Survey firms map quarries, corridors and towns from fields, yards and forest tracks with no runway. They buy from a supplier of surveying equipment, which wants a VTOL fixed-wing survey drone: it takes off and lands vertically, flies its lines on a wing, and carries the firm's own camera. Crews of two bring it in an estate car, rig it with hex keys, and change batteries and open the camera bay without tools. Cameras of different weight must not need re-ballasting.

The usual camera weighs 0.9 kg. Its body is 100 x 96 mm and 72 mm deep, with an 80 x 78 mm head reaching 86 mm below its mounting face, which has four M3 threads on a 48 mm square.

This is a mid-priced product: cost matters, but less than mass and reliability. The maker is a job shop for plastics, sheet and light metal. It cannot lay up composites, and large steel moulds would not pay back.

| Need | Target or limit |
|---|---|
| Volume | 150 a year |
| Payload | up to 2 kg |
| Take-off mass with 2 kg payload | 14 kg at most |
| Span | 2.8 m at most |
| Largest piece in transport | 1.6 x 1.0 x 0.5 m |
| Survey time with the 0.9 kg camera, after 3 minutes of hover, 10% charge left | 2 h |
| Survey speed | 20 to 30 m/s |
| Vertical thrust | 1.25 times weight or more |
| Belly above ground | 70 mm or more |
| Supply, to suit existing chargers | 44.4 V nominal |
| Protection | IP45 |
| Air temperature | -5 to 35 °C |

The designer's answer:

**What the flight asks for**

Four cases size the aircraft: hover at full weight, one lift rotor at full thrust while the others idle, a 4 g gust in cruise, and a 3 g landing. I carry a mass of 15.2 kg (149 N) through the sums, because formed plastic skins will come out heavier than the brief's 14 kg.

**Separate drives for lifting and cruising**

Tilting the lift motors would save the fifth drive. A 17 x 5.8 inch propeller suits hover, but at 8,500 rpm its pitch advances only 0.147 m x 142 rev/s = 21 m/s, so it cannot pull the aircraft at survey speed. Four fixed lift rotors and a 16 x 12 inch pusher each do one job. The pusher's pitch speed is 38 m/s at 7,500 rpm.

The lift rotors sit 770 mm apart along two booms and 816 mm apart across them. The midpoint is at x 445, measured from the nose.

**Where the weight sits**

A camera in the nose has the clearest view. But at x 150, changing from 0.9 to 2 kg would move the balance by 1.1 x 300 / 15.2 = 22 mm, a tenth of the mean chord. I hang the camera at x 446, under the wing and midway between the rotors, so its mass hardly matters. The two packs, 4.8 kg together, go in the nose against the front bulkhead and balance the tail and pusher.

**A wing of 2.5 m**

The wing has 0.56 m² of area and a 12% section with 2% camber. The low camber lets both skins draw from a flat parting plane. With a maximum lift coefficient of 1.1 it stalls at 19 m/s at 14 kg and 20 m/s at 15.2 kg. Stretching it to the permitted 2.8 m gains only about 1 m/s and makes the outer panels longer and heavier, so I keep 2.5 m.

The main spar is a 22 x 18 mm carbon tube through the fuselage. At 4 g the lift bends it with about 153 N m at the bearers; over a section modulus of 564 mm³ as ground that is 271 MPa, without relief from the wing's own weight. The tube's supplier must confirm 1.5 x 271 = 407 MPa. An 18 mm joiner tube slides into it and carries each outer wing.

**Skins without lay-up**

Laid-up shells would be lightest, but the maker cannot make them. Injection moulds for skins 745 mm long do not pay at 150 a year. The skins are therefore vacuum-formed ASA, trimmed on a router: 1.2 mm for the fuselage and centre wing, 1.15 mm for the outer wings and 1.0 mm elsewhere. They prove too heavy for the 2 kg payload, as the check below shows.

ASA is soft, so carbon tapes run along the fuselage, and routed birch-plywood ribs, webs and stringers hold the wing. The most heavily loaded or exposed plates are phenolic laminate. Small doubly curved parts are printed in PA12, which needs no tooling.

Over the 40 K range a metre of ASA grows by nearly 4 mm and carbon hardly at all. The carbon tapes lie on 0.5 mm of elastic adhesive. Only the root rib of each centre panel is bonded to the spars; the others slide.

**Booms, legs and twist**

Each boom is a 25 x 23 mm carbon tube inside a formed fairing. Full thrust bends it at the saddle's mouth with 52 N x 328 mm = 17 N m, or 39 MPa. A printed saddle carries the tube on both wing spars.

The harder case is twist. One rotor alone puts up to 52 N x 0.39 m = 20 N m into the centre wing, where I estimate that 1.0 mm skins would buckle at 22 N m. That margin is thin; the trade asks for 1.5. These skins are therefore 1.2 mm: 22 x 1.2³ = 38 N m. ASA softens beside warm controllers, so a heated panel must first be shown to hold 1.5 x 20 = 30 N m.

Two boom legs and a lower fin make the stand. A printed core in each leg takes the landing straight to the tube. At 3 g the legs share 3 x 149 = 447 N; the core's buckling has still to be worked out.

**Lift, thrust and control**

Hovering at 149 N needs 37 N a rotor. At 0.7 of ideal efficiency that is 540 W at about 7,200 rpm, or 0.72 N m against the motor's rated 0.9. Full thrust of 52 N needs about 1.0 N m, against a peak of 1.6, so it is for seconds only. The motor's two ball bearings, 13 mm across, see those 52 N along the shaft, 0.15 of the 350 N static rating usual for their size. Machined aluminium mounts take thrust and heat, and glass-fibre pins hold them square on the tubes.

In cruise the pusher needs roughly 0.55 N m of its rated 0.9. Its turned mount is held in a laminate ring that keeps motor heat off the ASA.

An aileron at 30 m/s needs about 0.2 N m at its hinge. The servo arm and horn are both about 12 mm long, so the servo's 0.6 N m is ample. The ruddervators are smaller and use the same servo. Hinges are aramid strips.

**Power and wiring**

Two bought six-cell, 25 Ah packs in series give 44.4 V. With all five motors at their peak currents they draw 4 x 45 + 50 = 230 A, under the 250 A fuses.

The lift controllers lie in the centre wing behind slotted aluminium grilles backed with gauze, each with its own fan. Their leads enter the fuselage through a duct in each root fairing, closed by a slit rubber bung. Phase leads run inside the boom tubes. Blind-mate connectors with floating contacts part the booms and wings, so the spars take the load. Nose units connect through two looms outside the packs. Silicone hoses join each pitot probe to its sensor.

**Building it and taking it apart**

Bulkheads, bearers, deck, battery tray and avionics floor plug together by tabs. They are bonded into the right fuselage half, and the left half closes over them. The centre panels then slide onto the spars.

Two M4 screws hold each boom, and one M3 screw each outer wing and each upper fin. The battery hatch opens by a spring bolt and the camera bay by two toggle latches. Lift motors unscrew through plugged holes in the pods, and the pusher comes off with four radial screws.

**Check against the brief**

- **Volume:** not shown yet. The processes suit it: 150 a year needs forming moulds and jigs, but no injection tools. For the laid-up skins that the mass calls for, a supplier of 150 sets a year must still be found.
- **Payload and mass:** missed. I estimate 14.1 kg with the 0.9 kg camera and 15.2 kg with 2 kg. At the 14 kg limit it carries only 0.8 kg, just short of the usual camera. Skins outside the centre wing must be bought laid up, at more cost. They now weigh about 1.7 m² x 1.2 kg/m² = 2 kg, and over half must go to save 1.2 kg; whether it can has to be worked out.
- **Span:** met, 2.5 m of 2.8 m.
- **Transport:** met. The fuselage with centre wing is the largest piece, 1.44 x 0.85 x 0.42 m, inside 1.6 x 1.0 x 0.5 m.
- **Survey time:** to be tested. Hover takes 2.8 Ah and the reserve 2.5 Ah, leaving 19.7 Ah. At an estimated 9 A that lasts 2.2 h.
- **Speed:** missed at the bottom. 20 m/s is at the stall, and lines should be flown at 24 m/s or more. May that stand, or is 20 m/s worth a larger, heavier wing? The top end is to be tested.
- **Thrust:** 4 x 52 / 149 = 1.40 times weight by calculation; to be tested on the bench.
- **Belly clearance:** met, 81 mm against 70 mm.
- **Supply:** met, 44.4 V.
- **IP45:** missed at the open motors, the servo arms' slots and the fuselage's cooling slots. The motors must be an IP45 type with sealed phase plugs, and whether one of this size stays cool at its rated torque has to be worked out. The arms' slots, 17 x 3.4 mm, admit a 1 mm wire and water, so the servos and the left wing's air data sensor must be sealed types. The grilles' 3.5 mm slots alone would admit a 1 mm wire, so 0.5 mm gauze is bonded behind them. The controllers behind are potted. The gauze stops the wire but not a jet, so the controllers' heat and their plugs' sealing must be tested behind it. The fuselage's cooling slots have only gauze too, so a jet can reach the bare power board; they need baffles before the fuselage is tested.
- **Temperature:** to be tested. The lift controllers should reach about 75 °C after five minutes of hover at 35 °C behind bare slots, and more behind gauze. At -5 °C the packs' capacity must be measured.
- **Tools and balance:** tools met, with hex keys for the M3 and M4 screws and bays that open by hand. With the balance at x 445, 1.1 kg more shifts it by 1.1 x 1 / 15.2 = 0.07 mm; weighing must confirm that point.
- **Camera fit:** met. The plate has its 48 mm screw square, and the window leaves 3 mm round its head.
- **Cost:** still to be costed, laid-up skins included.
- **Reliability:** not shown. Losing one lift drive in hover loses the aircraft; the drives' failure rates must be worked out.

Three more weak spots remain. The pusher's tips clear the ground by only 15 mm, so crews need short grass or a pegged mat, which isn't in the model yet. Will the buyer accept that, or must the legs and lower fin grow? The flight controller must be set to keep the pusher stopped until the aircraft is clear of the ground, and to stop it again before landing. Wing bending lies near 12 Hz and boom pitch at 12 to 13 Hz by estimate, so the first aircraft needs a vibration test before it flies; if they couple, the centre wing must be stiffened in twist, to lift boom pitch away from wing bending. The foam round the camera is squeezed from 3 to 2 mm and may stiffen its damped mount; the vibration test must include it, with softer foam to follow if it does.

The model that follows has none of the laid-up skins, IP45 motors, sealed phase plugs, vent baffles, sealed servos and sealed wing sensor yet. It can't be released until the mass, lowest survey speed, sealing, leg cores' buckling and drives' reliability are settled, and the vibration test and those listed above are passed.

design.py (build123d, millimetres) builds the pieces and their assembly, and ends with product, the parts list, where each made piece names the folder of its shop programs. Its other words: bodies: what moves as one, the first standing still; joins: how the copies of a body hold; joints: a tree, each at 0 in the pose drawn; loops: pins that close a linkage; cables: drawn only; order: each copy with the way it comes from, and how far; show: about six seconds of the product at work; yearly: how many are made in a year; spec: the ratings, loads, sizes and flows of such a product; drives: what moves each axis; tools: tool points with their payload; balances: it walks, flies, swims or balances. Part 1 of 5:

FILE: design.py
"""INS250 VTOL survey aircraft. x runs aft from the nose, y to the right wing, z up from the floor.



Ribs, webs and trays are varnished birch plywood. 
and small doubly curved mouldings are printed in nylon."""

import math
from bisect import bisect
from functools import cache
from itertools import accumulate
from types import SimpleNamespace

from build123d import *


CUT, KEEP = Mode.SUBTRACT, Mode.INTERSECT
BASE = (Align.CENTER, Align.CENTER, Align.MIN)
TOP = (Align.CENTER, Align.CENTER, Align.MAX)

# ================================================================ sizes
WALL, OUTER_WALL, HULL_WALL = 1.0, 1.15, 1.2  # skins of fins, booms and control surfaces; of the outer wings; of the fuselage
CENTRE_WALL = 1.2  # the centre wing's skins close the box that holds each boom against the twist of its two rotors
BOND = 0.09  # glue line; each moulded half stops this far short of its parting plane
FIT = 0.2  # glue line between a skin and what is bonded into it
DRAFT = 1.5  # degrees
SEAM = 0.8  # gap round hatches and along hinges
PLATE, THICK_PLATE, COVER = 2, 4, 1  # frames and ribs; ribs at the module joints; covers
PAD = 2  # rubber under the legs and the lower fin
LEAD_IN = 0.8  # chamfers of pins, studs and bores
M3_HOLE, M4_HOLE = 3.4, 4.5
SLIDE = 0.2  # holes are this much over the tubes and pins that they take
GROUND = 0.08  # tubes and pins that slide are ground this much under size
TAB, TAB_PLAY = 12, 0.2  # the frames plug together by tabs and slots
PILOT = 1.7  # for the 2.2 tapping screws

# Fuselage rows: x, half width, bottom, top
HULL = [(0, 0, 134, 134), (10, 23, 112, 170), (30, 40, 101, 193), (70, 59, 93, 217), (130, 76, 87, 237), (210, 89, 82, 255), (300, 95, 81, 265),
        (400, 96, 81, 268), (500, 94, 84, 266), (600, 88, 90, 262), (700, 77, 100, 258), (800, 64, 118, 253), (900, 50, 140, 249),
        (1000, 37, 164, 246), (1100, 29, 184, 245), (1170, 25.5, 192, 244), (1225, 24, 194, 242), (1260, 24, 194, 242)]
LENGTH, CONE_R = HULL[-1][:2]
THRUST_Z = 218
# Lower fin rows: z, leading edge, trailing edge, thickness
KEEL = [(PAD, 1206, 1256, 6), (10, 1190, 1255, 7), (26, 1172, 1252, 8), (60, 1141, 1247, 11), (105, 1102, 1240, 14), (150, 1063, 1233, 17),
        (166, 1047, 1230, 19), (178, 1032, 1229, 23), (190, 1012, 1228, 32), (204, 990, 1228, 40)]
PEDESTALS = [(480, 273), (934, 256)]  # x and height of the satellite antennas' seats
PEDESTAL_BLEND = 5

# Openings, seen from the side: corners (x, z), and their radius
BATTERY_OPENING = ([(20, 222), (75, 185), (301, 221), (301, 300), (20, 300)], 11)
AVIONICS_OPENING = ([(640, 300), (640, 223), (833, 221), (833, 300)], 11)
PAYLOAD_OPENING = ([(349, 40), (592, 40), (592, 175), (349, 175)], 14)
HATCH_ENDS = [(46, 301), (640, 833)]  # where the two hatches cross the top line
LEDGE, FLANGE, SEAL, RIM = 6, 10, 2, 1.4  # rims: under the hatch, under the skin, room for the foam, wall
HATCH_RIBS = [(92, 150, 215, 284), (670, 742, 818)]  # x of the arches under each hatch
HATCH_FRAME, HATCH_GAP, HOOK_PLAY = (2, 6), 1.4, 0.1  # width and depth of its bars; from its rail, and from its hooks, to the ledge
TAPE, FOAM = 5, 3  # width and thickness of the seals as they are sold
GAUZE = 0.4  # behind the cooling slots
TAIL_VENTS, TAIL_VENT_Z, TAIL_VENT = (1088, 1100, 1112, 1124), 204, (4, 15)
BELLY_VENTS, BELLY_VENT = (884, 895, 906, 917, 928), (5, 56)
CAMERA_X, WINDOW, COLLAR_TOP = 446, (86, 84), 96
TOGGLE_X, TOGGLE_Z, KEEPER_Z, KEEPER_HOLES = 470, 161, 182, (-5, 5)
TOGGLE_HOLES = (-7, 5)
BUTTON, PORT, WHIP = (570, 187), (564, 146), (725, 178)  # x, z on the skin
STRIP_ANTENNA, STRIP_LEAD, STRIP_HOLE = ((838, 141), (924, 157)), (831, 143), 4
LASER_X, LASER_WINDOW = 624, (21, 45)
LASER_HOLES = [(x, y) for x in (-6.5, 6.5) for y in (-18.5, 18.5)]
NOSE_PROBE, WING_PROBE = (23, 0, 89), (450, -712, -26)  # where each tube leaves its mount; the second in the wing's frame
NOSE_HOSE, WING_HOSE, HOSE_HOLE = (66, 0), (488, -712), 9  # where the total and static hoses rise, side by side
NOSE_SCREW_X, NOSE_SCREW_SEAT = 92, 5.2  # the screw in the nose probe's tail; from the skin to its head
PROBE_PLATE, PROBE_SCREWS = (44, 28), [(x, y) for x in (-18, 18) for y in (-10, 10)]
SMA = 6.5  # hole for an SMA bulkhead socket

# Structure inside the fuselage
BULKHEADS, RING_FRAMES, CRADLES = (335, 605), (868, 1010), (140, 230)
NOSE_FRAME_X, NOSE_FRAME_TOP = 50, 188  # it ends under the hatch's rim
TRAY_Z, DECK_Z, FLOOR_Z, SHELF_Z = 111, 183, 151, 173  # middle planes
BEARER_Y = 58
SHELF_POSTS, SHELF_HALF, SHELF_END = [(815, y) for y in (-36, 36)], 44.5, 950
BAY = 260
PACK, PACK_SWELL = (205, 55, 90), 4  # each pack may grow this much thicker
PACK_PAD, PAD_ROOM = (100, 12, 6), 4.5  # foam at each end, and what a pack of nominal length leaves of it: the bay takes packs of 202 to 208
PACK_X = BULKHEADS[0] - PLATE / 2 - PAD_ROOM - PACK[0] / 2  # the packs lie against the bulkhead, where the nose is wide enough for them
PACK_FRONT = PACK_X - PACK[0] / 2
STOP_X, BATTERY_STOP = PACK_FRONT - PAD_ROOM - THICK_PLATE / 2, (104, 14)
STRAPS, STRAP = (180, 264), (20, 1)
BEARER_TAB_Z, DECK_TABS, TRAY_TABS, FLOOR_TABS = 200, (360, 580), (-27, 27), (-66, 66)
# Carbon tapes that back the fuselage's seams and carry the tail: from, to, the way they face (0 is the side), width
HULL_TAPES = {"Nose tape": (14, 333, -90, 16), "Back tape": (337, 603, 90, 16), "Upper longeron": (862, 1239, 90, 16),
              "Lower longeron": (640, 1226, -90, 16), "Right longeron": (607, 1239, 0, 8)}
LONGERON_Z = [(607, 197), (850, 205), (1085, 216.8), (1239, 219)]
CARBON_TAPE, GLASS_TAPE = 1, 0.4  # thicknesses
# ASA grows with heat and carbon does not. The carbon tapes lie on a bed of elastic adhesive, which is drawn with them: over 40 K it shears by 0.3 at
# their ends and bears 0.5 MPa, and it hands them the tail's load within 85 of each end
TAPE_BED = 0.5
PAYLOAD_DAMPERS = [(CAMERA_X + x, y) for x in (-66, 66) for y in (-44, 44)]
CAMERA_SCREWS = [(CAMERA_X + x, y) for x in (-24, 24) for y in (-24, 24)]
DAMPER, GEL_MOUNT, PILLAR, SPACER = 10, 12, 40, 6
BOARD, BOARD_X = (120, 64, 2.4), 720
BOARD_HOLES = [(x, y) for x in (-55.5, 55.5) for y in (-27.5, 27.5)]
# On the power board, from its middle: the packs' screw terminals (plus, minus), the five controllers' sockets, and the small plugs, left first
TERMINALS, TERMINAL, TERMINAL_PINS = ((-51, -12), (-51, 12)), (13, 10), (5, 2.54, 1.5)  # side and height; pins in a row, pitch, hole
FEED_X, FEED_Y = -18, {"front left": -13.25, "rear left": -26.5, "front right": 13.25, "rear right": 26.5, "pusher": 0}
XT60, XT60_PINS, XT60_HOLE = (15.5, 8.1, 12), (-3.6, 3.6), 4.5  # each half of an XT60 pair, as it shows when mated
OUTLETS = {"regulator": ((10, -27), (10, 27)), "5 V": ((44, -27), (44, 27)), "sense": ((-38, 26),)}
# The radio, both receivers and the regulators lie in the nose, where they balance the pusher
REGULATOR, REGULATOR_Y, REGULATOR_Z = (50, 20, 14), 31, 149  # its inner face and its middle
RADIO_Z, RECEIVER_Z, TRANSPONDER_AT = 170, 133, (95, 25)
BATTERY_PLUG, PLUG_Y, PLUG_Z = (32, 16, 24), 28, 228  # width, height and length of a plug; where it sits in the front bulkhead
SOCKET_FLANGE, SOCKET_SCREWS, SOCKET_TAIL = (48, 20, 3), (-20, 20), 14
AUTOPILOT_X, PUSH_ESC_X = 697, 910
PILLARS = [(AUTOPILOT_X + x, y) for x in (-35, 35) for y in (-39, 39)]
AUTOPILOT, RECEIVER, RADIO, TRANSPONDER, AIR_SENSOR = (56, 38, 20), (36, 56, 14), (34, 58, 20), (20, 40, 10), (20, 24, 12)
CARRIER = (60, 84, 10)  # under the two control units
# Keyed plugs: width, thickness, length of the body, length of the nose
SIGNAL_PLUG, SUPPLY_PLUG = (8, 5, 5, 4), (10, 5, 7, 4)
PHASE_PLUG, PHASE_SOCKET, POLES = (22.5, 8, 10, 7), 14, (-7.2, 0, 7.2)  # three 3.5 contacts; length of its socket; where they lie
CONTROLLER_PLUG = (*PHASE_PLUG[:2], 8, 7)
# The carrier's sockets: y of those in front and behind, and x from its middle of those on its sides
FRONT_PORTS, REAR_PORTS = (-30, -20, -10, 0, 10, 20, 30), (-25, -15, -5, 5, 15, 25)
SIDE_PORTS, SUPPLY_PORTS = ((-24, -14, -4), (-24, -14)), (8, 21)  # signals, left and right; 7.4 V and 5 V
RECEIVER_PORT = (10, 12)  # on its lid, from its middle

# Wing, in its own frame: x from the nose, z from the chord plane
INCIDENCE = 2
SPAR_X, WING_Z = 440, 217
WING_THICK = 0.12
WING_CAMBER = 0.02  # low, so that both skins draw from one flat parting plane; at 14 kg it stalls near 19 m/s
EDGE = 0.8  # half thickness of the trailing edges
ROOT_Y, BOOM_Y, STUB, TIP_Y, HALF_SPAN = 106, 408, 17, 1170, 1250
# Plan: y, leading edge, trailing edge
PLAN = [(ROOT_Y, 353, 626), (BOOM_Y - STUB, 367, 614), (BOOM_Y + STUB, 367, 614), (TIP_Y, 403, 585)]
CENTRE = (ROOT_Y + FIT, BOOM_Y - STUB - 0.25)
OUTER = (BOOM_Y + STUB + 0.25, TIP_Y)
# Tip rows: y, leading edge, trailing edge, thickness, rise
TIP = [(TIP_Y, 403, 585, 22, 0), (1180, 406, 586, 21.5, 1.5), (1192, 416, 588, 21, 8), (1210, 440, 591, 19, 21), (1228, 472, 593, 14, 35),
       (1242, 508, 594, 8, 46), (HALF_SPAN, 548, 594, 3, 52)]
# Through the module joints: x, z, diameter
SPAR, JOINER, SLEEVE = (SPAR_X, 4.4, 22), (SPAR_X, 4.4, 18), (SPAR_X, 4.4, 20)
LOCK, REAR_SPAR, REAR_PIN = (405, 3, 8), (555, 3.1, 8), (555, 3.1, 8)
REAR_BORE, REAR_SLOT = 6, 1.2  # of the rear spar; the saddle's slot for it and the rear pin is this much longer along the chord
# A boom's connector: its middle, section and float; the depths of socket, plug and nose; from its middle, six 3.5 contacts and six for signals
CONNECTOR, CONNECTOR_SIZE, CONNECTOR_FLOAT, CONNECTOR_DEPTHS = (490, 4.6), (64, 14), 0.6, (16, 12, 8)
POWER_PINS, SIGNAL_PINS, SIGNAL_OFFSET = [-25.5 + POLES[2] * k for k in range(6)], [(x, z) for x in (-4, 0, 4) for z in (-2, 2)], 21.5
# An outer wing's connector has the signal contacts alone
SIGNAL_CONNECTOR, SIGNAL_SIZE, SIGNAL_DEPTHS = (CONNECTOR[0] + SIGNAL_OFFSET, CONNECTOR[1]), (16, 10), (9, 7.25, 5.5)
ROOT_WINDOW, RIB_WINDOW = (52, 17), (64, 13)
DUCT, DUCT_MOUTH, DUCT_WALL = (46, 11), (49, 14, 5), 1  # the harness's way through a wing root passes its plugs; the seat of its seal
ROOT_SEAL, SEAL_SLIT, SEAL_SQUEEZE, LEAD_PITCH = 4, 0.4, 0.4, 5.5  # thickness; its slit; how much it is over its seat on each side
LOCK_BLOCK, LOCK_SPIGOT, LOCK_BORE, LOCK_CLEAR, LOCK_HOLE = (28, 16.2, 14), (12, 3.5), 8.4, 9, 7
BOOM_SCREWS = [(419, 3), (535, 3.5)]  # draw each boom to the centre wing: x, z
BOOM_SLEEVE, BOOM_SLEEVE_FLANGE = (7, 28), (9, 1)  # metal round each, so that it does not clamp nylon
NUT_PLATE, NUT_PLATE_NECK = (12, 3), (6, 3.5)
OUTER_SPAR, OUTER_SPAR_Y = (14, 10), (540, 910)  # bonded into the joiner, it keeps the outer skins from buckling
SPAR_END, REAR_SPAR_END = BOOM_Y + STUB - 1, BOOM_Y - 1
JOINER_Y, PIN_Y, REAR_PIN_Y, SLEEVE_END = (260, 620), (370, 470), (BOOM_Y + 1, 470), 644
CENTRE_RIB_Y, PIN_RIB_Y, NOSE_RIB_Y, MID_RIB_Y = (157, 206, 255, 362), 465, 640, 900
STRINGER_X, STRINGER_NOTCH = 490, (688, 798, 7)  # from, to along the span, and the z of its edge over the servo and the air data sensor
NOSE_ROOM = 13  # the ribs between a panel's ends start this far behind the leading edge, clear of its tape
WEB_X = SPAR_X + SLEEVE[2] / 2 + 0.1 + PLATE / 2
GRILLE_AT, GRILLE = (493, 314), (78, 78)
GRILLE_SCREWS = [(x, y) for x in (-34, 34) for y in (-34, 34)]
# Lift controllers: size with the fins, and where they lie on the grille; height and pitch of the fins; their fans; their four M2 threads
ESC, ESC_X, ESC_FINS, FAN = (52, 26, 13), (-19, 9.5), (5, 2), (25, 6)
ESC_SCREWS, ESC_THREAD = [(x, y) for x in (-20, 20) for y in (-9.5, 9.5)], 6
ESC_SEAT = COVER + 0.5 + FAN[1]  # of the fins' tips, over the grille's outer face
ESC_CRADLE, ESC_POST = (76, 66, 1.2), (6, 4.2, 4)  # side, opening and thickness of the cradle's rim; its posts, their counterbores, what a screw clamps

# Control surfaces: the ends of the hinge line (x, y), the middle of the servo plate, travel
AILERON = ((553, 646), (541, 1154), (492, 762), 20)
RUDDERVATOR = ((1179, 58), (1221, 309), (1142, 106), 25)
END_GAP = 1.5
HINGE_STRIP = (12, 0.5)
SERVO_PLATE = (50, 52)
PLATE_SCREWS = [(x, y) for x in (-21, 21) for y in (-22, 22)]
SERVO, SERVO_SCREWS = (30, 30, 10), [(-8, -12), (8, -4)]
SERVO_AXIS, SERVO_FACE, ARM, ARM_THICK = -5, 11, 12, 2
ARM_Y = SERVO_FACE + 1 + ARM_THICK / 2
LINK = 3  # width of a ball link's eye
HORN_PIN = (3, -11.5)
HORN_FOOT, HORN_RIB = (4, 22), (9.5, 1)  # from, to behind the hinge; inside, where its rib starts and how high it is at its end
SURFACE_NOSE = 6  # the upper skin starts this far behind the hinge, so the surface can rise

# Boom rows from a rotor's axis inward: x, half width, bottom, top, height of the widest line
ROTOR_X = (60, 830)
BOOM_Z, BOOM_R = 190, 15.5
POD = [(-63, 2, 173, 177, 175), (-58, 8, 170, 182, 175), (-45, 18, 166, 190, 175), (-25, 29, 163, 200, 176), (0, 35, 162, 206, 177), (25, 31, 164, 207, 180),
       (50, 21, 170, 206, 186), (75, 16.5, 174, 205.5, 189), (110, BOOM_R, BOOM_Z - BOOM_R, BOOM_Z + BOOM_R, BOOM_Z)]
# Under the wing: x, half width, top
HUMP = [(315, BOOM_R, 205.5), (342, BOOM_R, 208), (366, 15.8, 217), (400, 16.2, 229), (480, 16.2, 229), (560, 16.2, 219), (610, 15.8, 210),
        (645, BOOM_R, 205.5)]
LEG = [(PAD, 380, 421, 8), (60, 360, 415, 11), (120, 340, 409, 14), (160, 326, 405, 16), (172, 321, 405, 19), (180, 315, 408, 23), (187, 311, 412, 26)]
POD_MOUTH, MOTOR_Z = 62, 182
TUBE, TUBE_BORE, TUBE_SOCKET = (25, 23), 25.3, 28.7
LEG_CORE = ((384, 400), (335, 361))  # from, to along x at the foot and at the boom
LEG_HOLLOW = ((40, 3.6), (168, 8.6))  # height and width of each end of the core's hollow
TUBE_X, TUBE_GAP, TUBE_WINDOW = (111, 779), 1, (48, 16)  # its ends stay clear of the mounts' floors; the phase leads enter by the window
WINDOW_X = CONNECTOR[0] + sum(POWER_PINS) / len(POWER_PINS)
CROSS_PIN, PIN_PLAY, PIN_DEPTH = (4, 28), 0.04, 10  # glass-fibre pins clock mounts and saddle on the tube; from a socket's mouth
# Glass tapes that back a boom's seams between the tube's sockets: from, to, the way they face, width
BOOM_TAPES = {"Front upper boom tape": (152, 330, 90, 10), "Front lower boom tape": (152, 308, -90, 10),
              "Rear upper boom tape": (622, 738, 90, 10), "Rear lower boom tape": (574, 738, -90, 10)}
SADDLE = (388, 572)

# Motors: bell diameter, length, height of the base, screw circle and thread
LIFT_MOTOR, PUSH_MOTOR = (54, 30, 5, 25, 3), (49, 52, 11, 30, 4)
MOTOR_DECK, MOTOR_SHAFT = 4, 6
MOUNT_BAR, MOUNT_NOSE, MOUNT_SOCKET, MOUNT_WALL = 29, 13, 32, 3  # a lift motor's mount: its bar, its reach ahead of the rotor's axis, the socket
MOUNT_CHANNEL, MOUNT_SLOT, MOUNT_HOLES = (22.8, 2.1), (27, 24, 14), (12, 19)  # width and corners; x, length, width; for the shaft and for the leads
ADAPTER, ADAPTER_CIRCLE = (24, 18), 16
LIFT_HUB, PUSH_HUB = (22, 8, 6), (26, 10, 8)  # diameter, thickness, bore
PROP_R, PUSH_R = 216, 203  # 17 inch; the pusher is 16 inch, and its tips stay 15 over the floor
PROP_ANGLES = (10, 10, -75, -35)  # front left, front right, rear left, rear right
PUSHER_ANGLE = 37
CUP, CUP_SCREW_X = (20, 4, 3), 1247  # pusher mount: depth in the cone, wall, flange
CUP_HOLE, CUP_COUNTERBORE = 14, 8
TAIL_RING = (2 * (CONE_R - HULL_WALL - FIT), 41.2)  # outside and bore
CUP_D = TAIL_RING[1] - GROUND
CONE_SLEEVE, CONE_SLEEVE_FLANGE = (5, 3.5), (7, 0.5)  # metal round each cone screw, so that it does not clamp the skin
BACK_PLATE = (42, 11, 5)  # diameter, length, thickness of the disc
REGISTER = (30, 1.5)  # the step on the back plate that centres the spinner
SPINNER, SPINNER_SLOT = 43.5, (17, 13.5)  # length; width and depth of the blades' notches
LEAD_HOLE = (1234, -7, 9.5)  # the pusher's leads enter the cone: x, y, diameter
TAIL_SOCKET = (1201, LEAD_HOLE[1], 215)  # the middle of their socket, which faces the cone's open end
MOUNT_START = TUBE_X[0] - TUBE_GAP - ROTOR_X[0]  # the floor of a mount's socket, from the rotor's axis
MOUNT_PIN = MOUNT_START + MOUNT_SOCKET - PIN_DEPTH
CROSS_PIN_X = (ROTOR_X[0] + MOUNT_PIN, SPAR_X, ROTOR_X[1] - MOUNT_PIN)

# Upper fins, in their own frame: x from the nose, y along the fin from the middle of the cone
DIHEDRAL = 32
FIN_Z, FIN_ROOT = 213, 37
FIN = [(FIN_ROOT, 1028, 1228, 18), (113, 1054, 1235, 16.5), (195, 1084, 1243, 14.5), (267, 1109, 1250, 12.5), (308, 1125, 1254, 11), (335, 1141, 1256.5, 9),
       (355, 1162, 1258, 5.6), (366, 1186, 1259, 2.6), (371, 1213, 1260, 2)]
FIN_SPAR, FIN_PIN, FIN_PLUG = (1096, 0, 8), (1168, 0, 5), (1134, 0, 8)
FIN_SPAR_Y, FIN_SOCKET, FIN_LOCK_Y, FIN_RIB_Y = (10, 148), (7, 40), 23, 144

WING = Pos(SPAR_X, 0, WING_Z) * Rot(0, INCIDENCE, 0) * Pos(-SPAR_X, 0, 0)
TAIL = Pos(0, 0, FIN_Z) * Rot(DIHEDRAL, 0, 0)
UPRIGHT = Rot(90, 0, 0)  # stands a blade or a plate up: its y becomes z
HERE = [Pos()]


# ================================================================ outer forms
def through(rows, x):
    """The row at x, on curves that pass through all rows and never overshoot them."""
    k = min(max(bisect([r[0] for r in rows], x) - 1, 0), len(rows) - 2)

    def rate(i, c):
        i = min(max(i, 0), len(rows) - 2)
        return (rows[i + 1][c] - rows[i][c]) / (rows[i + 1][0] - rows[i][0])

    def slope(i, c):
        p, q = rate(i - 1, c), rate(i, c)
        return 2 * p * q / (p + q) if p * q > 0 else 0

    h = rows[k + 1][0] - rows[k][0]
    t = (x - rows[k][0]) / h
    return [(1 - t) ** 2 * ((1 + 2 * t) * rows[k][c] + t * h * slope(k, c)) + t * t * ((3 - 2 * t) * rows[k + 1][c] + (t - 1) * h * slope(k + 1, c))
            for c in range(1, len(rows[0]))]


def steps(a, b, count):
    return [a + (b - a) * k / count for k in range(count + 1)]


def around(diameter, count, start=0):
    """Points evenly spaced on a circle."""
    return [(diameter / 2 * math.cos(a), diameter / 2 * math.sin(a)) for a in (math.radians(start + 360 * k / count) for k in range(count))]


def slab(x=(-200, 1600), y=(-1400, 1400), z=(-400, 600)):
    """A block between the given limits."""
    return Solid.make_box(*(abs(b - a) for a, b in (x, y, z)), Plane((min(x), min(y), min(z))))


def rod(diameter, a, b):
    """A cylinder from one point to another."""
    a, b = Vector(a), Vector(b)
    return Solid.make_cylinder(diameter / 2, (b - a).length, Plane(a, z_dir=b - a))


def point(place, *local):
    return (place * Pos(*local)).position


def way(place, *local):
    return point(place, *local) - place.position


def twins(place, flat=False):
    """A place on the right and its mirror image, left first: for pieces symmetric about their XZ plane, or (flat) their XY plane."""
    origin, x, z = (Vector(v.X, -v.Y, v.Z) for v in (place.position, way(place, 1, 0, 0), way(place, 0, 0, 1)))
    return [Location(Plane(origin, x, -z if flat else z)), place]


def mirrored(piece):
    with BuildPart() as part:
        add(piece)
        mirror(about=Plane.XZ, mode=Mode.REPLACE)
    return part.part


def curve(points):
    return Edge.make_spline(points, parameters=list(range(len(points))))


def outline(points):
    return Wire([curve(points), Edge.make_line(points[-1], points[0])])


def closed(face, sections, flat):
    """The solid under a skin that runs through open sections, closed by a straight side; flat if those sides lie in one plane."""

    def border(points):
        return min(face.edges(), key=lambda e: sum(e.distance_to(p) for p in points))

    ends = [border((s[0], s[len(s) // 2], s[-1])) for s in (sections[0], sections[-1])]
    sides = [e if ends[0].distance_to(e @ 0) < 0.01 else e.reversed() for e in face.edges() if e not in ends]
    chords = [Edge.make_line(e @ 1, e @ 0) for e in ends]
    back = Face(Wire(sides + chords)) if flat else Face.make_surface_from_curves(*sides)
    return Solid(Shell([face, back, *(Face(Wire(pair)) for pair in zip(ends, chords))])).fix()


# ---------------------------------------------------------------- round bodies: fuselage and booms
RIGHT, UP, DOWN = 0, 90, -90
HULL_BY_ROOT = [(math.sqrt(r[0]), *r[1:]) for r in HULL]
BOOM = ([(ROTOR_X[0] + r[0], *r[1:]) for r in POD] + [(x, half, BOOM_Z - BOOM_R, top, BOOM_Z) for x, half, top in HUMP]
        + [(ROTOR_X[1] - r[0], *r[1:]) for r in POD[::-1]])


def hull_row(x):
    """Half width, bottom, top, widest line, and how full the section is above and below (2 is an ellipse)."""
    half, bottom, top = through(HULL_BY_ROOT, math.sqrt(min(max(x, 0), LENGTH)))
    full = through([(0, 1), (700, 1), (1225, 0), (1400, 0)], x)[0]
    return half, bottom, top, bottom + (top - bottom) * (0.5 + 0.02 * full), 2 + 0.05 * full, 2 + 0.55 * full


def boom_row(x):
    return *through(BOOM, x), 2, 2.2


def inside(row_at, x, inset):
    """The row at x, inset square to the skin."""
    pick = min if inset >= 0 else max
    near = [(row_at(x + inset * math.sin(t)), inset * math.cos(t)) for t in (steps(-1.4, 1.4, 20) if inset else [0])]
    return pick(r[0] - d for r, d in near), -pick(-r[1] - d for r, d in near), pick(r[2] - d for r, d in near), *row_at(x)[3:]


def oval(row, turn):
    """The point (y, z) of a section at an angle from its widest line."""
    half, bottom, top, mid, above, below = row
    s, c = math.sin(turn), math.cos(turn)
    n, high = (above, top - mid) if s > 0 else (below, mid - bottom)
    r = (abs(s) ** n + abs(c) ** n) ** (-1 / n)
    return half * r * c, mid + high * r * s


def hull_side(x, z, inset=0.0):
    """y of the fuselage's right side."""
    half, bottom, top, mid, above, below = inside(hull_row, x, inset)
    n, high = (above, top - mid) if z > mid else (below, mid - bottom)
    return half * max(1 - abs((z - mid) / high) ** n, 0) ** (1 / n)


def on_side(x, z):
    """A place on the right side of the fuselage: x aft along the skin, z out of it."""
    def spot(u, v):
        return Vector(u, hull_side(u, v), v)
    along, up = spot(x + 1, z) - spot(x - 1, z), spot(x, z + 0.5) - spot(x, z - 0.5)
    return Location(Plane(spot(x, z), along, up.cross(along)))


def on_line(x, top=True):
    """A place on the fuselage's top or bottom line: x aft along it, z out of the skin."""
    before, here, after = (hull_row(u)[2 if top else 1] for u in (x - 1, x, x + 1))
    return Location(Plane((x, 0, here), (2, 0, after - before), Vector(before - after, 0, 2) * (1 if top else -1)))


def round_body(row_at, xs, inset, facing):
    """The right half of a body, up to the glue line; or two thirds of it, about its top or bottom."""
    sections = []
    for x in xs:
        row = inside(row_at, x, inset)
        end = math.acos(BOND / row[0]) if facing == RIGHT else math.radians(120)
        sections.append([Vector(x, *oval(row, math.radians(facing) + a)) for a in steps(-end, end, 48)])
        if facing == RIGHT:
            sections[-1][0].Y = sections[-1][-1].Y = BOND
    return closed(Face.make_surface_from_array_of_points(sections, tol=0.04, min_deg=3, max_deg=3), sections, facing == RIGHT)


@cache
def hull(inset=0.0, facing=RIGHT):
    """The fuselage's body; it runs on past the cone's open end."""
    nose = max(inset, 0)
    front = [nose + u * u for u in steps(0.4, 20, 70)]
    return round_body(hull_row, front + steps(front[-1], LENGTH + 14 + inset, 80)[1:], inset, facing)


@cache
def boom(inset=0.0):
    return round_body(boom_row, steps(BOOM[0][0] + inset, BOOM[-1][0] - inset, 300), inset, RIGHT)


# ---------------------------------------------------------------- lifting bodies: wings, fins and legs
def wing_row(y):
    """Leading edge, trailing edge, thickness, camber and rise of the section at y."""
    (y0, lead0, trail0), (y1, lead1, trail1) = PLAN[:2] if y <= BOOM_Y else PLAN[2:]
    t = (y - y0) / (y1 - y0)
    lead, trail = lead0 + t * (lead1 - lead0), trail0 + t * (trail1 - trail0)
    return lead, trail, WING_THICK * (trail - lead), WING_CAMBER * (trail - lead), 0


def stub_row(y):
    return wing_row(BOOM_Y - STUB)


def tip_row(y):
    lead, trail, thick, rise = through(TIP, max(y, TIP_Y))
    return lead, trail, thick, thick * WING_CAMBER / WING_THICK, rise


def fin_row(y):
    return *through(FIN, min(y, FIN[-1][0])), 0, 0


def keel_row(z):
    return *through(KEEL, z), 0, 0


def leg_row(z):
    return *through(LEG, z), 0, 0


def level(row_at, x, y, side, inset=0.0):
    """z of the upper (side 1) or lower (-1) skin of a four-digit NACA section, inset square to it."""
    found = []
    for a in steps(-1.2, 1.2, 8) if inset else [0]:
        lead, trail, thick, camber, rise = row_at(y + inset * math.sin(a))
        for b in steps(-math.pi / 2, math.pi / 2, 16) if inset else [0]:
            u = min(max((x + inset * math.cos(a) * math.sin(b) - lead) / (trail - lead), 0), 1)
            half = 5 * (0.2969 * u ** 0.5 - 0.126 * u - 0.3516 * u ** 2 + 0.2843 * u ** 3 - 0.1036 * u ** 4) * (thick - EDGE) + EDGE * (u - u ** 100) ** 0.5
            arch = camber * (1 - ((u - 0.4) / (0.4 if u < 0.4 else 0.6)) ** 2) + rise
            found.append(half + side * arch - inset * math.cos(a) * math.cos(b))
    return side * min(found)


def reach(row_at, y, inset, least, side=0):
    """From where to where along the chord a section, or one side of it, is at least so thick."""
    lead, trail = row_at(y)[:2]
    ends = []
    for bad, need in ((lead + inset, least if side else 0.02), (trail - inset, least)):
        good = lead + 0.3 * (trail - lead)
        for _ in range(16):
            x = (good + bad) / 2
            thick = sum(s * level(row_at, x, y, s, inset) for s in ((side,) if side else (1, -1)))
            good, bad = (x, bad) if thick > need else (good, x)
        ends.append(good)
    return ends


def foil(row_at, y, inset=0.0, side=0, least=1.0):
    """The section at y from the trailing edge round the nose and back, or one side of it down to the glue line."""
    lead, trail = reach(row_at, y, inset, BOND if side else least, side)
    xs = [lead + (trail - lead) * (1 - math.cos(t)) / 2 for t in steps(0, math.pi, 24)]
    if side:
        return [Vector(x, y, level(row_at, x, y, side, inset) if 0 < k < 24 else side * BOND) for k, x in enumerate(xs)]
    xs = [lead + (trail - lead) * t * t * (2 - t) for t in steps(0, 1, 22)]
    upper, lower = ([Vector(x, y, level(row_at, x, y, s, inset)) for x in xs] for s in (1, -1))
    return [*upper[:0:-1], (upper[0] + lower[0]) / 2, *lower[1:]]


def spaced(row_at, a, b, count):
    """Stations from a to b at even steps along the leading edge: a loft through uneven ones bulges."""
    ys = steps(a, b, 200)
    run = [0, *accumulate(math.hypot(q - p, row_at(q)[0] - row_at(p)[0]) for p, q in zip(ys, ys[1:]))]
    return [through(list(zip(run, ys)), s)[0] for s in steps(0, run[-1], count)]


@cache
def blade(row_at, a, b, count=1, inset=0.0, side=0, least=1.0):
    """A lifting body along y from a to b, lofted in so many steps, or its upper (side 1) or lower (-1) half."""
    sections = [foil(row_at, y, inset, side, least) for y in spaced(row_at, a, b, count)]
    return closed(Shell.make_loft([Wire([curve(s)]) for s in sections], ruled=count == 1).faces()[0], sections, bool(side))


def root_fillet(root, ahead, behind, above, below, inset):
    """A fillet that runs from a root section in to the fuselage's side, and spreads so far on it."""
    runs = []
    for p, turn in zip(root, steps(0, 2 * math.pi, len(root) - 1)):
        s, c = math.sin(turn), math.cos(turn)
        q = p + Vector(c * (behind if c > 0 else ahead), 0, s * (above if s > 0 else below))
        corner, foot = Vector(p.X, hull_side(p.X, p.Z, inset), p.Z), Vector(q.X, hull_side(q.X, q.Z, inset) - 2, q.Z)
        runs.append([p * (1 - t) ** 2 + corner * 2 * t * (1 - t) + foot * t * t for t in steps(0, 1, 3)] + [Vector(q.X, 2, q.Z)])
    wires = [outline(list(section)) for section in zip(*runs)]
    faces = Shell.make_loft(wires[:-1]).faces() + Shell.make_loft(wires[-2:], ruled=True).faces() + [Face(wires[0]), Face(wires[-1])]
    return Solid(Shell(faces)).fix()


def pedestal(x, z, inset):
    """Half of the blended seat of a satellite antenna. It leans by the draft that its top needs in the mould."""
    lean = Rot(-DRAFT, 0, 0)
    with BuildPart() as seat:
        with BuildSketch(Plane(lean * UPRIGHT)):
            with BuildLine():
                top, foot = (17 - inset * 0.75, -inset), (31 - inset * 0.8, -23 - inset * 0.6)
                Polyline(top, (0, top[1]), (0, -32), (14, -32), foot)
                ThreePointArc(foot, (22.5 - inset * 0.85, -12.5 - inset * 0.5), top)
            make_face()
        revolve(axis=Axis((0, 0, 0), way(lean, 0, 0, 1)))
        add(slab(y=(BOND, 60)), mode=KEEP)
    return Pos(x, 0, z) * seat.part


@cache
def fuselage_form(inset=0.0):
    """The right half of the fuselage with the antennas' seats."""
    with BuildPart() as form:
        add(hull(inset))
        for x, z in PEDESTALS:
            add(pedestal(x, z, inset))
        feet = [form.edges().filter_by(GeomType.BSPLINE).sort_by_distance((x, 22, hull_row(x)[2] - 5))[0] for x, z in PEDESTALS]
        fillet(feet, PEDESTAL_BLEND + inset)
    return form.part


@cache
def boom_form(inset=0.0):
    """The right half of a boom with its pods and leg, about the boom's own middle plane."""
    with BuildPart() as form:
        add(boom(inset))
        add(UPRIGHT * blade(leg_row, LEG[0][0] + inset, LEG[-1][0], 24, inset, -1))
    return form.part


# ---------------------------------------------------------------- controls
def under(row_at, x, y, axis=Vector(0, 1, 0)):
    """A place on a lower skin: y along the axis, z into the wing."""
    chord = Vector(2, 0, level(row_at, x + 1, y, -1) - level(row_at, x - 1, y, -1))
    normal = chord.cross(axis)
    return Location(Plane((x, y, level(row_at, x, y, -1)), axis.cross(normal), normal))


def control(row_at, frame, inner, outer, plate, travel):
    """The places of a control surface's hinge, servo and linkage, in the frame of its wing or fin."""
    a, b = (Vector(x, y, level(row_at, x, y, -1)) for x, y in (inner, outer))
    axis = (b - a).normalized()
    skew = math.degrees(math.atan2(axis.X, axis.Y))
    hinge = under(row_at, (a.X + b.X) / 2, (a.Y + b.Y) / 2, axis) * Pos(0, 0, WALL + 0.1 + HINGE_STRIP[1] / 2)
    servo = under(row_at, *plate, axis)
    shaft = servo * Pos(SERVO_AXIS, ARM_Y, COVER + SERVO[2] / 2)
    horn = hinge * Pos(0, (hinge.inverse() * shaft).position.Y, 0)
    pins = point(shaft, 0, 0, -ARM), point(horn, HORN_PIN[0], 0, HORN_PIN[1])
    return SimpleNamespace(row_at=row_at, frame=frame, inner=inner, outer=outer, travel=travel, axis=axis, skew=skew, span=(b - a).length, hinge=hinge,
                           servo=servo, plate=servo * Rot(0, 0, skew), shaft=shaft, horn=horn, pins=pins, length=(pins[1] - pins[0]).length,
                           link=Location(Plane(pins[0], pins[1] - pins[0], axis)), rod=5 * math.ceil(((pins[1] - pins[0]).length - 18) / 5))


def servo_angle(c, deflection):
    """The angle of the servo's arm that deflects its surface so far."""
    pin = point(c.shaft.inverse() * c.horn * Rot(0, deflection, 0), HORN_PIN[0], 0, HORN_PIN[1])
    return math.degrees(math.acos((ARM ** 2 + pin.length ** 2 - c.length ** 2) / (2 * ARM * pin.length)) - math.atan2(pin.X, -pin.Z))


WING_CONTROL, FIN_CONTROL = control(wing_row, WING, *AILERON), control(fin_row, TAIL, *RUDDERVATOR)
GRILLE_PLACE = under(wing_row, *GRILLE_AT)
PROBE_PLACE = under(wing_row, WING_HOSE[0], -WING_HOSE[1])  # drawn for the right side, and mirrored


# ================================================================ fuselage
def opening(which, grow=0.0):
    """An opening seen from the side, as a face in x and z."""
    with BuildSketch() as sketch:
        Polygon(*which[0], align=None)
        if grow:
            offset(amount=grow, kind=Kind.INTERSECTION)
        fillet(sketch.vertices(), which[1] + grow)
    return sketch.sketch


def across(face, reach=130):
    """What a face in x and z covers, from side to side."""
    return Pos(0, reach, 0) * UPRIGHT * Solid.extrude(face.faces()[0], (0, 0, 2 * reach))


def vent_slots(places, size):
    with BuildSketch() as sketch:
        with Locations(*places):
            SlotOverall(size[1], size[0], rotation=90)
    return sketch.sketch


def joint_holes(*rounds, window=CONNECTOR_SIZE, at=CONNECTOR, play=SLIDE):
    """The holes for tubes, pins and the connector in the face of a wing joint, in the wing's x and z."""
    with BuildSketch() as sketch:
        for x, z, d in rounds:
            with Locations((x, z)):
                Circle((d + play) / 2)
        with Locations(at):
            RectangleRounded(window[0] + play, window[1] + play, 2.1)
    return sketch.sketch


WING_IN_SIDE_VIEW = Pos(SPAR_X, WING_Z) * Rot(0, 0, -INCIDENCE) * Pos(-SPAR_X, 0)
LATCH_PLACES = [on_line(rear) for front, rear in HATCH_ENDS]
LASER = on_line(LASER_X, False)
KEEPER, TOGGLE = (on_side(TOGGLE_X, z) * Rot(0, 0, -90) for z in (KEEPER_Z, TOGGLE_Z))  # their x points up
CUP_SCREWS = [Location(Plane((CUP_SCREW_X, y, THRUST_Z + z), (1, 0, 0), (0, y, z))) for y, z in around(2 * CONE_R, 4, 45)]


def root_holes():
    return WING_IN_SIDE_VIEW * joint_holes(SPAR, REAR_SPAR, window=ROOT_WINDOW, play=0.4)


def belly_cuts():
    """Seen from above: cooling slots and the rangefinder's window."""
    with BuildSketch() as sketch:
        add(vent_slots([(x, 0) for x in BELLY_VENTS], BELLY_VENT))
        with Locations((LASER_X, 0)):
            RectangleRounded(*LASER_WINDOW, 2.5)
    return sketch.sketch


# For the right fin's pins and plug, and the driver of its lock screw, whose well in the spar block is blind
FIN_HOLES = [(TAIL * Pos(x, FIN_ROOT, z) * Rot(-90, 0, 0), d + 0.3, 16) for x, z, d in (FIN_SPAR, FIN_PIN, FIN_PLUG)]
FIN_HOLES.append((TAIL * Pos(FIN_SPAR[0], FIN_LOCK_Y, 22), 6.5, 11))
NOSE_HOLE = (Pos(*NOSE_HOSE, hull_row(NOSE_HOSE[0])[1] - 1) * Rot(180, 0, 0), HOSE_HOLE, 6)
NOSE_SCREW = on_line(NOSE_SCREW_X, False)
NOSE_SCREW_HOLE = (NOSE_SCREW, 2.4, 5)


def drillings(holes):
    return [rod(d, point(p, 0, 0, 3), point(p, 0, 0, -depth)) for p, d, depth in holes]


def skin_holes(side):
    """Holes drilled in the right half (side 1) or in the left one, as if it were the right: place, diameter, depth under the skin."""
    holes = [(KEEPER * Pos(0, y, 0), 2.4, 3) for y in KEEPER_HOLES] + [(on_side(*WHIP), SMA, 3), (on_side(*STRIP_LEAD), STRIP_HOLE, 3)]
    holes += [(p, CONE_SLEEVE[0] + FIT, 3) for p in CUP_SCREWS if p.position.Y > 0]
    holes += FIN_HOLES
    # On the seam: for the latches' levers, the satellite antennas and the nose probe's hoses and screw
    holes += [(p * Pos(11.5, 0, 0), 9, 3) for p in LATCH_PLACES] + [(Pos(x, 0, z), SMA, 3) for x, z in PEDESTALS]
    holes += [NOSE_HOLE, NOSE_SCREW_HOLE]
    if side < 0:
        holes += [(on_side(*BUTTON), 12.2, 4), (Pos(LEAD_HOLE[0], -LEAD_HOLE[1], THRUST_Z - CONE_R) * Rot(180, 0, 0), LEAD_HOLE[2], 8)]
    return holes


@cache
def fuselage_shell():
    with BuildPart() as shell:
        add(fuselage_form(0.0))
        add(fuselage_form(HULL_WALL), mode=CUT)
        add(slab(x=(LENGTH, LENGTH + 40), y=(-5, 40), z=(180, 260)), mode=CUT)
        for which in (BATTERY_OPENING, AVIONICS_OPENING, PAYLOAD_OPENING):
            add(across(opening(which)), mode=CUT)
        extrude(Pos(0, ROOT_Y, 0) * UPRIGHT * root_holes(), 40, mode=CUT)
        extrude(UPRIGHT * vent_slots([(x, TAIL_VENT_Z) for x in TAIL_VENTS], TAIL_VENT), -40, mode=CUT)
        extrude(Pos(0, 0, 60) * belly_cuts(), 110, mode=CUT)
    return shell.part


def fuselage_half(side):
    with BuildPart() as half:
        add(fuselage_shell())
        add(drillings(skin_holes(side)), mode=CUT)
        if side < 0:
            mirror(about=Plane.XZ, mode=Mode.REPLACE)
    return half.part


@cache
def make_right_fuselage_half():
    return fuselage_half(1)


@cache
def make_left_fuselage_half():
    return fuselage_half(-1)


DUCT_Y = BEARER_Y - PLATE / 2  # of the duct's mouth


def duct(size, grow, a, b):
    """A length of the harness's way through the wing root, from y = a to b."""
    with BuildPart() as length:
        with BuildSketch(Plane(WING * Pos(CONNECTOR[0], b, CONNECTOR[1]) * UPRIGHT)):
            RectangleRounded(size[0] + 2 * grow, size[1] + 2 * grow, 2 + grow)
        extrude(amount=b - a)
    return length.part


@cache
def make_right_root_fairing():
    """The hollow fillet between fuselage and wing. 

    Its duct leads the harness in through skin and bearer, and ends in the seat of the root seal, which is reached by the payload opening"""
    seat = DUCT_Y + DUCT_MOUTH[2]
    with BuildPart() as fairing:
        for inset, mode in ((0.0, Mode.ADD), (HULL_WALL, CUT)):
            add(root_fillet([point(WING, p) for p in foil(wing_row, ROOT_Y - inset, inset, least=1.6 if inset else 1.0)], 16, 10, 10, 15, inset), mode=mode)
        add(hull(-BOND), mode=CUT)
        add([duct(DUCT, DUCT_WALL, seat, ROOT_Y - 0.5), duct(DUCT_MOUTH, DUCT_WALL, DUCT_Y, seat + DUCT_WALL)])
        extrude(Pos(0, ROOT_Y + 2, 0) * UPRIGHT * WING_IN_SIDE_VIEW * joint_holes(SPAR, REAR_SPAR, window=(10, 6), play=0.4), 4.5, mode=CUT)
        add([duct(DUCT, 0, DUCT_Y, ROOT_Y + 1), duct(DUCT_MOUTH, 0, DUCT_Y - 1, seat)], mode=CUT)
        chamfer(fairing.faces().filter_by(Plane.XZ).sort_by(Axis.Y)[0].inner_wires()[0].edges(), 0.4)
    return fairing.part


@cache
def make_left_root_fairing():
    return mirrored(make_right_root_fairing())


@cache
def make_right_fin_cuff():
    """The fillet between cone and upper fin, bonded on"""
    with BuildPart() as cuff:
        add(root_fillet([point(TAIL, p) for p in foil(fin_row, FIN_ROOT)], 12, 5, 1.5, 11, 0.0))
        add(hull(-BOND), mode=CUT)
        add(drillings(FIN_HOLES), mode=CUT)
    return cuff.part


@cache
def make_left_fin_cuff():
    return mirrored(make_right_fin_cuff())


@cache
def make_lower_fin():
    """The third leg of the stand: hollow, blended into the cone and bonded to it"""
    with BuildPart() as fin:
        add(UPRIGHT * blade(keel_row, KEEL[0][0], KEEL[-1][0], 24))
        add(UPRIGHT * blade(keel_row, KEEL[1][0], KEEL[-1][0], 24, WALL, least=2), mode=CUT)
        add(hull(-BOND, DOWN), mode=CUT)
    return fin.part


RIM_DEPTH = HULL_WALL + SEAL + RIM
LATCH_SEAT = RIM_DEPTH + 0.6
BOLT_DEPTH = LATCH_SEAT + 3.8  # of a hatch latch's bolt, under the skin
BOLT, EYE = 3, 3.4
PACK_BAY = (PACK[1] + PACK_SWELL + 1, TRAY_Z + PLATE / 2 + PACK[2] + 2)  # half width and top of the room that is kept for the packs
TONGUE_CREST = (3, (0.22, 0.14))  # behind the opening's edge; under the middle of each rim, whose arch comes down to the tongue's two sides


def cover(which, facing):
    """The piece of skin that closes an opening."""
    with BuildPart() as lid:
        add(hull(0.0, facing))
        add(across(opening(which, -SEAM)), mode=KEEP)
        add(hull(HULL_WALL, facing), mode=CUT)
    return lid.part


def hook(which, x, side):
    """At the end of an arch: a wedge that comes down inside the ledge, draws the hatch's flank in on its foam and keeps it there."""
    (x0, z0), (x1, z1) = which[0][1:3]
    width, slope = HATCH_FRAME[0], math.atan2(z1 - z0, x1 - x0)
    edge = [(u, z0 + (u - x0) * math.tan(slope) + LEDGE / math.cos(slope)) for u in (x - width / 2, x + width / 2)]
    y, z = min(hull_side(u, v, RIM_DEPTH) for u, v in edge) - HOOK_PLAY, edge[0][1]
    corners = [(side * (y + u), z + v) for u, v in ((0, 3), (-10, 10), (-4.5, -5), (-2.5, -5), (0, -1))]
    return Solid.extrude(Face(Wire.make_polygon([(x - width / 2, *p) for p in corners[::side]])), (width, 0, 0))


def hatch_spine(which, ends, arches, crest):
    """The frame that is bonded under a hatch and holds it on the foam all round: a spine, arches with a hook at each end, and a rail along the seal.

    The foam stays a quarter to a third squeezed. A tongue reaches under the rim in front, and the latch's bolt bears in an eye behind"""
    front, rear = (on_line(x) for x in ends)
    width, depth = HATCH_FRAME
    with BuildPart() as spine:
        add(across(opening(which, -LEDGE - HATCH_GAP)))
        bays = across(opening(which, -LEDGE - HATCH_GAP - width), 140) - slab(y=(-width, width)) - [slab(x=(x - width / 2, x + width / 2)) for x in arches]
        add(bays, mode=CUT)
        add(hull(HULL_WALL + depth, UP), mode=CUT)
        add([hook(which, x, side) for x in arches for side in (-1, 1)])
        with BuildSketch(Plane(front * UPRIGHT)):
            # Depths under the rim; it falls away behind, so the hatch can swing
            tongue = [(9.5, crest + 1), (TONGUE_CREST[0], crest), (1.5, crest + 0.9), (1.5, 3.4), (15, 7)]
            Polygon((9.5, 0), *((x, -RIM_DEPTH - under) for x, under in tongue), (26, 0), align=None)
        extrude(amount=4, both=True)
        with Locations(rear * Pos(-LEDGE - 2.6, 0, 0)):
            Box(3.4, 9, BOLT_DEPTH + 4.2, align=TOP)
        add(hull(HULL_WALL + FIT, UP), mode=KEEP)
        add(rod(EYE, *(point(rear, x, 0, (EYE - BOLT) / 2 - 0.03 - BOLT_DEPTH) for x in (-14, -4))), mode=CUT)
        add(slab(x=(PACK_FRONT - PAD_ROOM, BULKHEADS[0]), y=(-PACK_BAY[0], PACK_BAY[0]), z=(TRAY_Z, PACK_BAY[1])), mode=CUT)
    return spine.part

def hatch_rim(which, ends):
    """Bonded under the skin round an opening: a sunk ledge for the seal, and a pad for the latch."""
    with BuildPart() as rim:
        add(hull(HULL_WALL + FIT, UP))
        add(across(opening(which, FLANGE)), mode=KEEP)
        add(hull(RIM_DEPTH, UP), mode=CUT)
        add(across(opening(which, -LEDGE), 140), mode=CUT)
        add(across(opening(which), 140) - hull(HULL_WALL + SEAL, UP), mode=CUT)
        with Locations(on_line(ends[1]) * Pos(14, 0, -LATCH_SEAT)):
            Box(26, 16, LATCH_SEAT - 2.6, align=BASE)
        with Locations(on_line(ends[1]) * Pos(12.5, 0, 0)):
            Box(21, 5, 12, mode=CUT)
    return rim.part


def hatch_seal(which, facing=UP):
    with BuildPart() as seal:
        add(hull(HULL_WALL + SEAL - FOAM, facing))
        add(across(opening(which, -0.7)), mode=KEEP)
        add(across(opening(which, -0.7 - TAPE), 140), mode=CUT)
        add(hull(HULL_WALL + SEAL, facing), mode=CUT)
    return seal.part


@cache
def make_battery_hatch():
    return cover(BATTERY_OPENING, UP)


@cache
def make_avionics_hatch():
    return cover(AVIONICS_OPENING, UP)


@cache
def make_battery_rim():
    return hatch_rim(BATTERY_OPENING, HATCH_ENDS[0])


@cache
def make_avionics_rim():
    return hatch_rim(AVIONICS_OPENING, HATCH_ENDS[1])


@cache
def make_battery_seal():
    return hatch_seal(BATTERY_OPENING)


@cache
def make_avionics_seal():
    return hatch_seal(AVIONICS_OPENING)


@cache
def make_payload_seal():
    return hatch_seal(PAYLOAD_OPENING, DOWN)


@cache
def make_battery_spine():
    return hatch_spine(BATTERY_OPENING, HATCH_ENDS[0], HATCH_RIBS[0], TONGUE_CREST[1][0])


@cache
def make_avionics_spine():
    return hatch_spine(AVIONICS_OPENING, HATCH_ENDS[1], HATCH_RIBS[1], TONGUE_CREST[1][1])


BUTTON_PLACE, PORT_PLACE = twins(on_side(*BUTTON))[0], twins(on_side(*PORT))[0]
SHELL_HOLES = [(seat * Pos(x, 0, 0), 2.4, 3) for seat in twins(TOGGLE) for x in TOGGLE_HOLES] + [(PORT_PLACE, 10.3, 4)]
COLLAR = 1.5


def camera_window(grow):
    with BuildSketch() as sketch:
        with Locations((CAMERA_X, 0)):
            RectangleRounded(WINDOW[0] + 2 * grow, WINDOW[1] + 2 * grow, 3 + grow)
    return sketch.sketch


@cache
def make_payload_shell():
    """The belly shell, with the camera's window and holes for the toggle latches and the data socket."""
    with BuildPart() as shell:
        add(cover(PAYLOAD_OPENING, DOWN))
        extrude(Pos(0, 0, 60) * camera_window(COLLAR + BOND), 45, mode=CUT)
        add(drillings(SHELL_HOLES), mode=CUT)
    return shell.part


@cache
def make_camera_collar():
    """Lines the camera's window, flush with the belly. Its flange carries the foam that seals against the camera."""
    with BuildPart() as collar:
        extrude(Pos(0, 0, COLLAR_TOP) * camera_window(COLLAR), -26)
        extrude(Pos(0, 0, COLLAR_TOP) * camera_window(TAPE), -COLLAR)
        extrude(Pos(0, 0, COLLAR_TOP) * camera_window(0), -26, mode=CUT)
        add(hull(0.0, DOWN), mode=KEEP)
    return collar.part


@cache
def make_camera_seal():
    with BuildPart() as seal:
        extrude(Pos(0, 0, COLLAR_TOP) * camera_window(TAPE), FOAM)
        extrude(Pos(0, 0, COLLAR_TOP) * camera_window(0), FOAM, mode=CUT)
    return seal.part


def gauze(facing, patch):
    """Bonded behind a row of cooling slots."""
    with BuildPart() as sheet:
        add(hull(HULL_WALL + FIT, facing))
        add(patch, mode=KEEP)
        add(hull(HULL_WALL + FIT + GAUZE, facing), mode=CUT)
    return sheet.part


@cache
def make_right_belly_gauze():
    """One on each side of the lower longeron."""
    edge = HULL_TAPES["Lower longeron"][3] / 2 + FIT
    return gauze(DOWN, slab(x=(BELLY_VENTS[0] - 7, BELLY_VENTS[-1] + 7), y=(edge, BELLY_VENT[1] / 2 + 3), z=(100, SHELF_Z)))


@cache
def make_left_belly_gauze():
    return mirrored(make_right_belly_gauze())


@cache
def make_right_tail_gauze():
    return gauze(RIGHT, slab(x=(TAIL_VENTS[0] - 5, TAIL_VENTS[-1] + 5), y=(1, 40),
                             z=(TAIL_VENT_Z - TAIL_VENT[1] / 2 - 3, TAIL_VENT_Z + TAIL_VENT[1] / 2 + 0.8)))


@cache
def make_left_tail_gauze():
    return mirrored(make_right_tail_gauze())


@cache
def make_right_payload_rail():
    """Bonded under the skin round its half of the payload opening: a sunk ledge for the seal, and bosses for a keeper's screws"""
    with BuildPart() as rail:
        add(hull(HULL_WALL + FIT))
        add(across(opening(PAYLOAD_OPENING, FLANGE)), mode=KEEP)
        add(hull(RIM_DEPTH), mode=CUT)
        add(across(opening(PAYLOAD_OPENING, -LEDGE), 140), mode=CUT)
        add(across(opening(PAYLOAD_OPENING), 140) - hull(HULL_WALL + SEAL), mode=CUT)
        add([rod(5.5, point(KEEPER, 0, y, -2), point(KEEPER, 0, y, -9.5)) for y in KEEPER_HOLES])
        add(drillings([(KEEPER * Pos(0, y, 0), PILOT, 11) for y in KEEPER_HOLES] + [(on_side(*BUTTON), 16, 8)]), mode=CUT)
    return rail.part


@cache
def make_left_payload_rail():
    return mirrored(make_right_payload_rail())


def tape_line(row_at, x, inset, facing, width):
    """Points across a tape that lies inside a round body."""
    row = inside(row_at, x, inset)
    high = row[2] - row[3]
    turn = math.radians(facing) if facing else math.asin((through(LONGERON_Z, x)[0] - row[3]) / high)
    half = math.asin(width / 2 / (row[0] if facing else high))
    return [Vector(x, *oval(row, t)) for t in steps(turn - half, turn + half, 6)]


def tape_section(outer, inner):
    return Wire([curve(outer), Edge.make_line(outer[-1], inner[-1]), curve(inner[::-1]), Edge.make_line(inner[0], outer[0])])


def tape(row_at, wall, thickness, a, b, facing, width):
    """Bonded along the inside of a shell. On a seam it goes into one half first, and the other half closes over its free edge"""
    xs = [u * u for u in steps(a ** 0.5, b ** 0.5, math.ceil((b - a) / 10))]
    return Solid.make_loft([tape_section(*(tape_line(row_at, x, wall + FIT + d, facing, width) for d in (0, thickness))) for x in xs])


@cache
def make_hull_tape(name):
    holes = [NOSE_HOLE, NOSE_SCREW_HOLE, *((Pos(x, 0, z), 4, 16) for x, z in PEDESTALS), *((p, *FIN_HOLES[-1][1:]) for p in twins(FIN_HOLES[-1][0]))]
    with BuildPart() as strip:
        add(tape(hull_row, HULL_WALL, TAPE_BED + CARBON_TAPE, *HULL_TAPES[name]))
        if HULL_TAPES[name][2] != RIGHT:
            add(drillings(holes), mode=CUT)
    return strip.part


@cache
def make_left_longeron():
    return mirrored(make_hull_tape("Right longeron"))


@cache
def make_boom_tape(name):
    with BuildPart() as strip:
        add(tape(boom_row, WALL, GLASS_TAPE, *BOOM_TAPES[name]))
    return strip.part


def tape_flats(x, room=0.3):
    """What a frame or block at x gives up to pass the tapes, as faces in y and z."""
    flats = []
    for a, b, facing, width in HULL_TAPES.values():
        if a < x < b:
            p, *_, q = (Vector(v.Y, v.Z) for v in tape_line(hull_row, x, HULL_WALL + FIT + TAPE_BED + CARBON_TAPE + room, facing, width))
            along = (q - p).normalized()
            corners = [p - along * 24, q + along * 24]
            corners += [v + Vector(along.Y, -along.X) * 10 for v in corners[::-1]]
            flats += [Face(Wire.make_polygon([(s * v.X, v.Y) for v in corners[::-s]])) for s in ((1,) if facing else (1, -1))]
    return flats


def tabs(places):
    """Tabs as long as a plate is thick. Each place lies on an edge, with its y pointing out."""
    with BuildSketch() as sketch:
        with Locations(*places):
            Rectangle(TAB, 2 * PLATE)
    return sketch.sketch


def reliefs(places):
    """Room for the cutter at the roots of tabs."""
    with BuildSketch() as sketch:
        with Locations(*places), Locations(*[(s * (TAB / 2 + 0.7), 0.7) for s in (-1, 1)]):
            Circle(1.05)
    return sketch.sketch
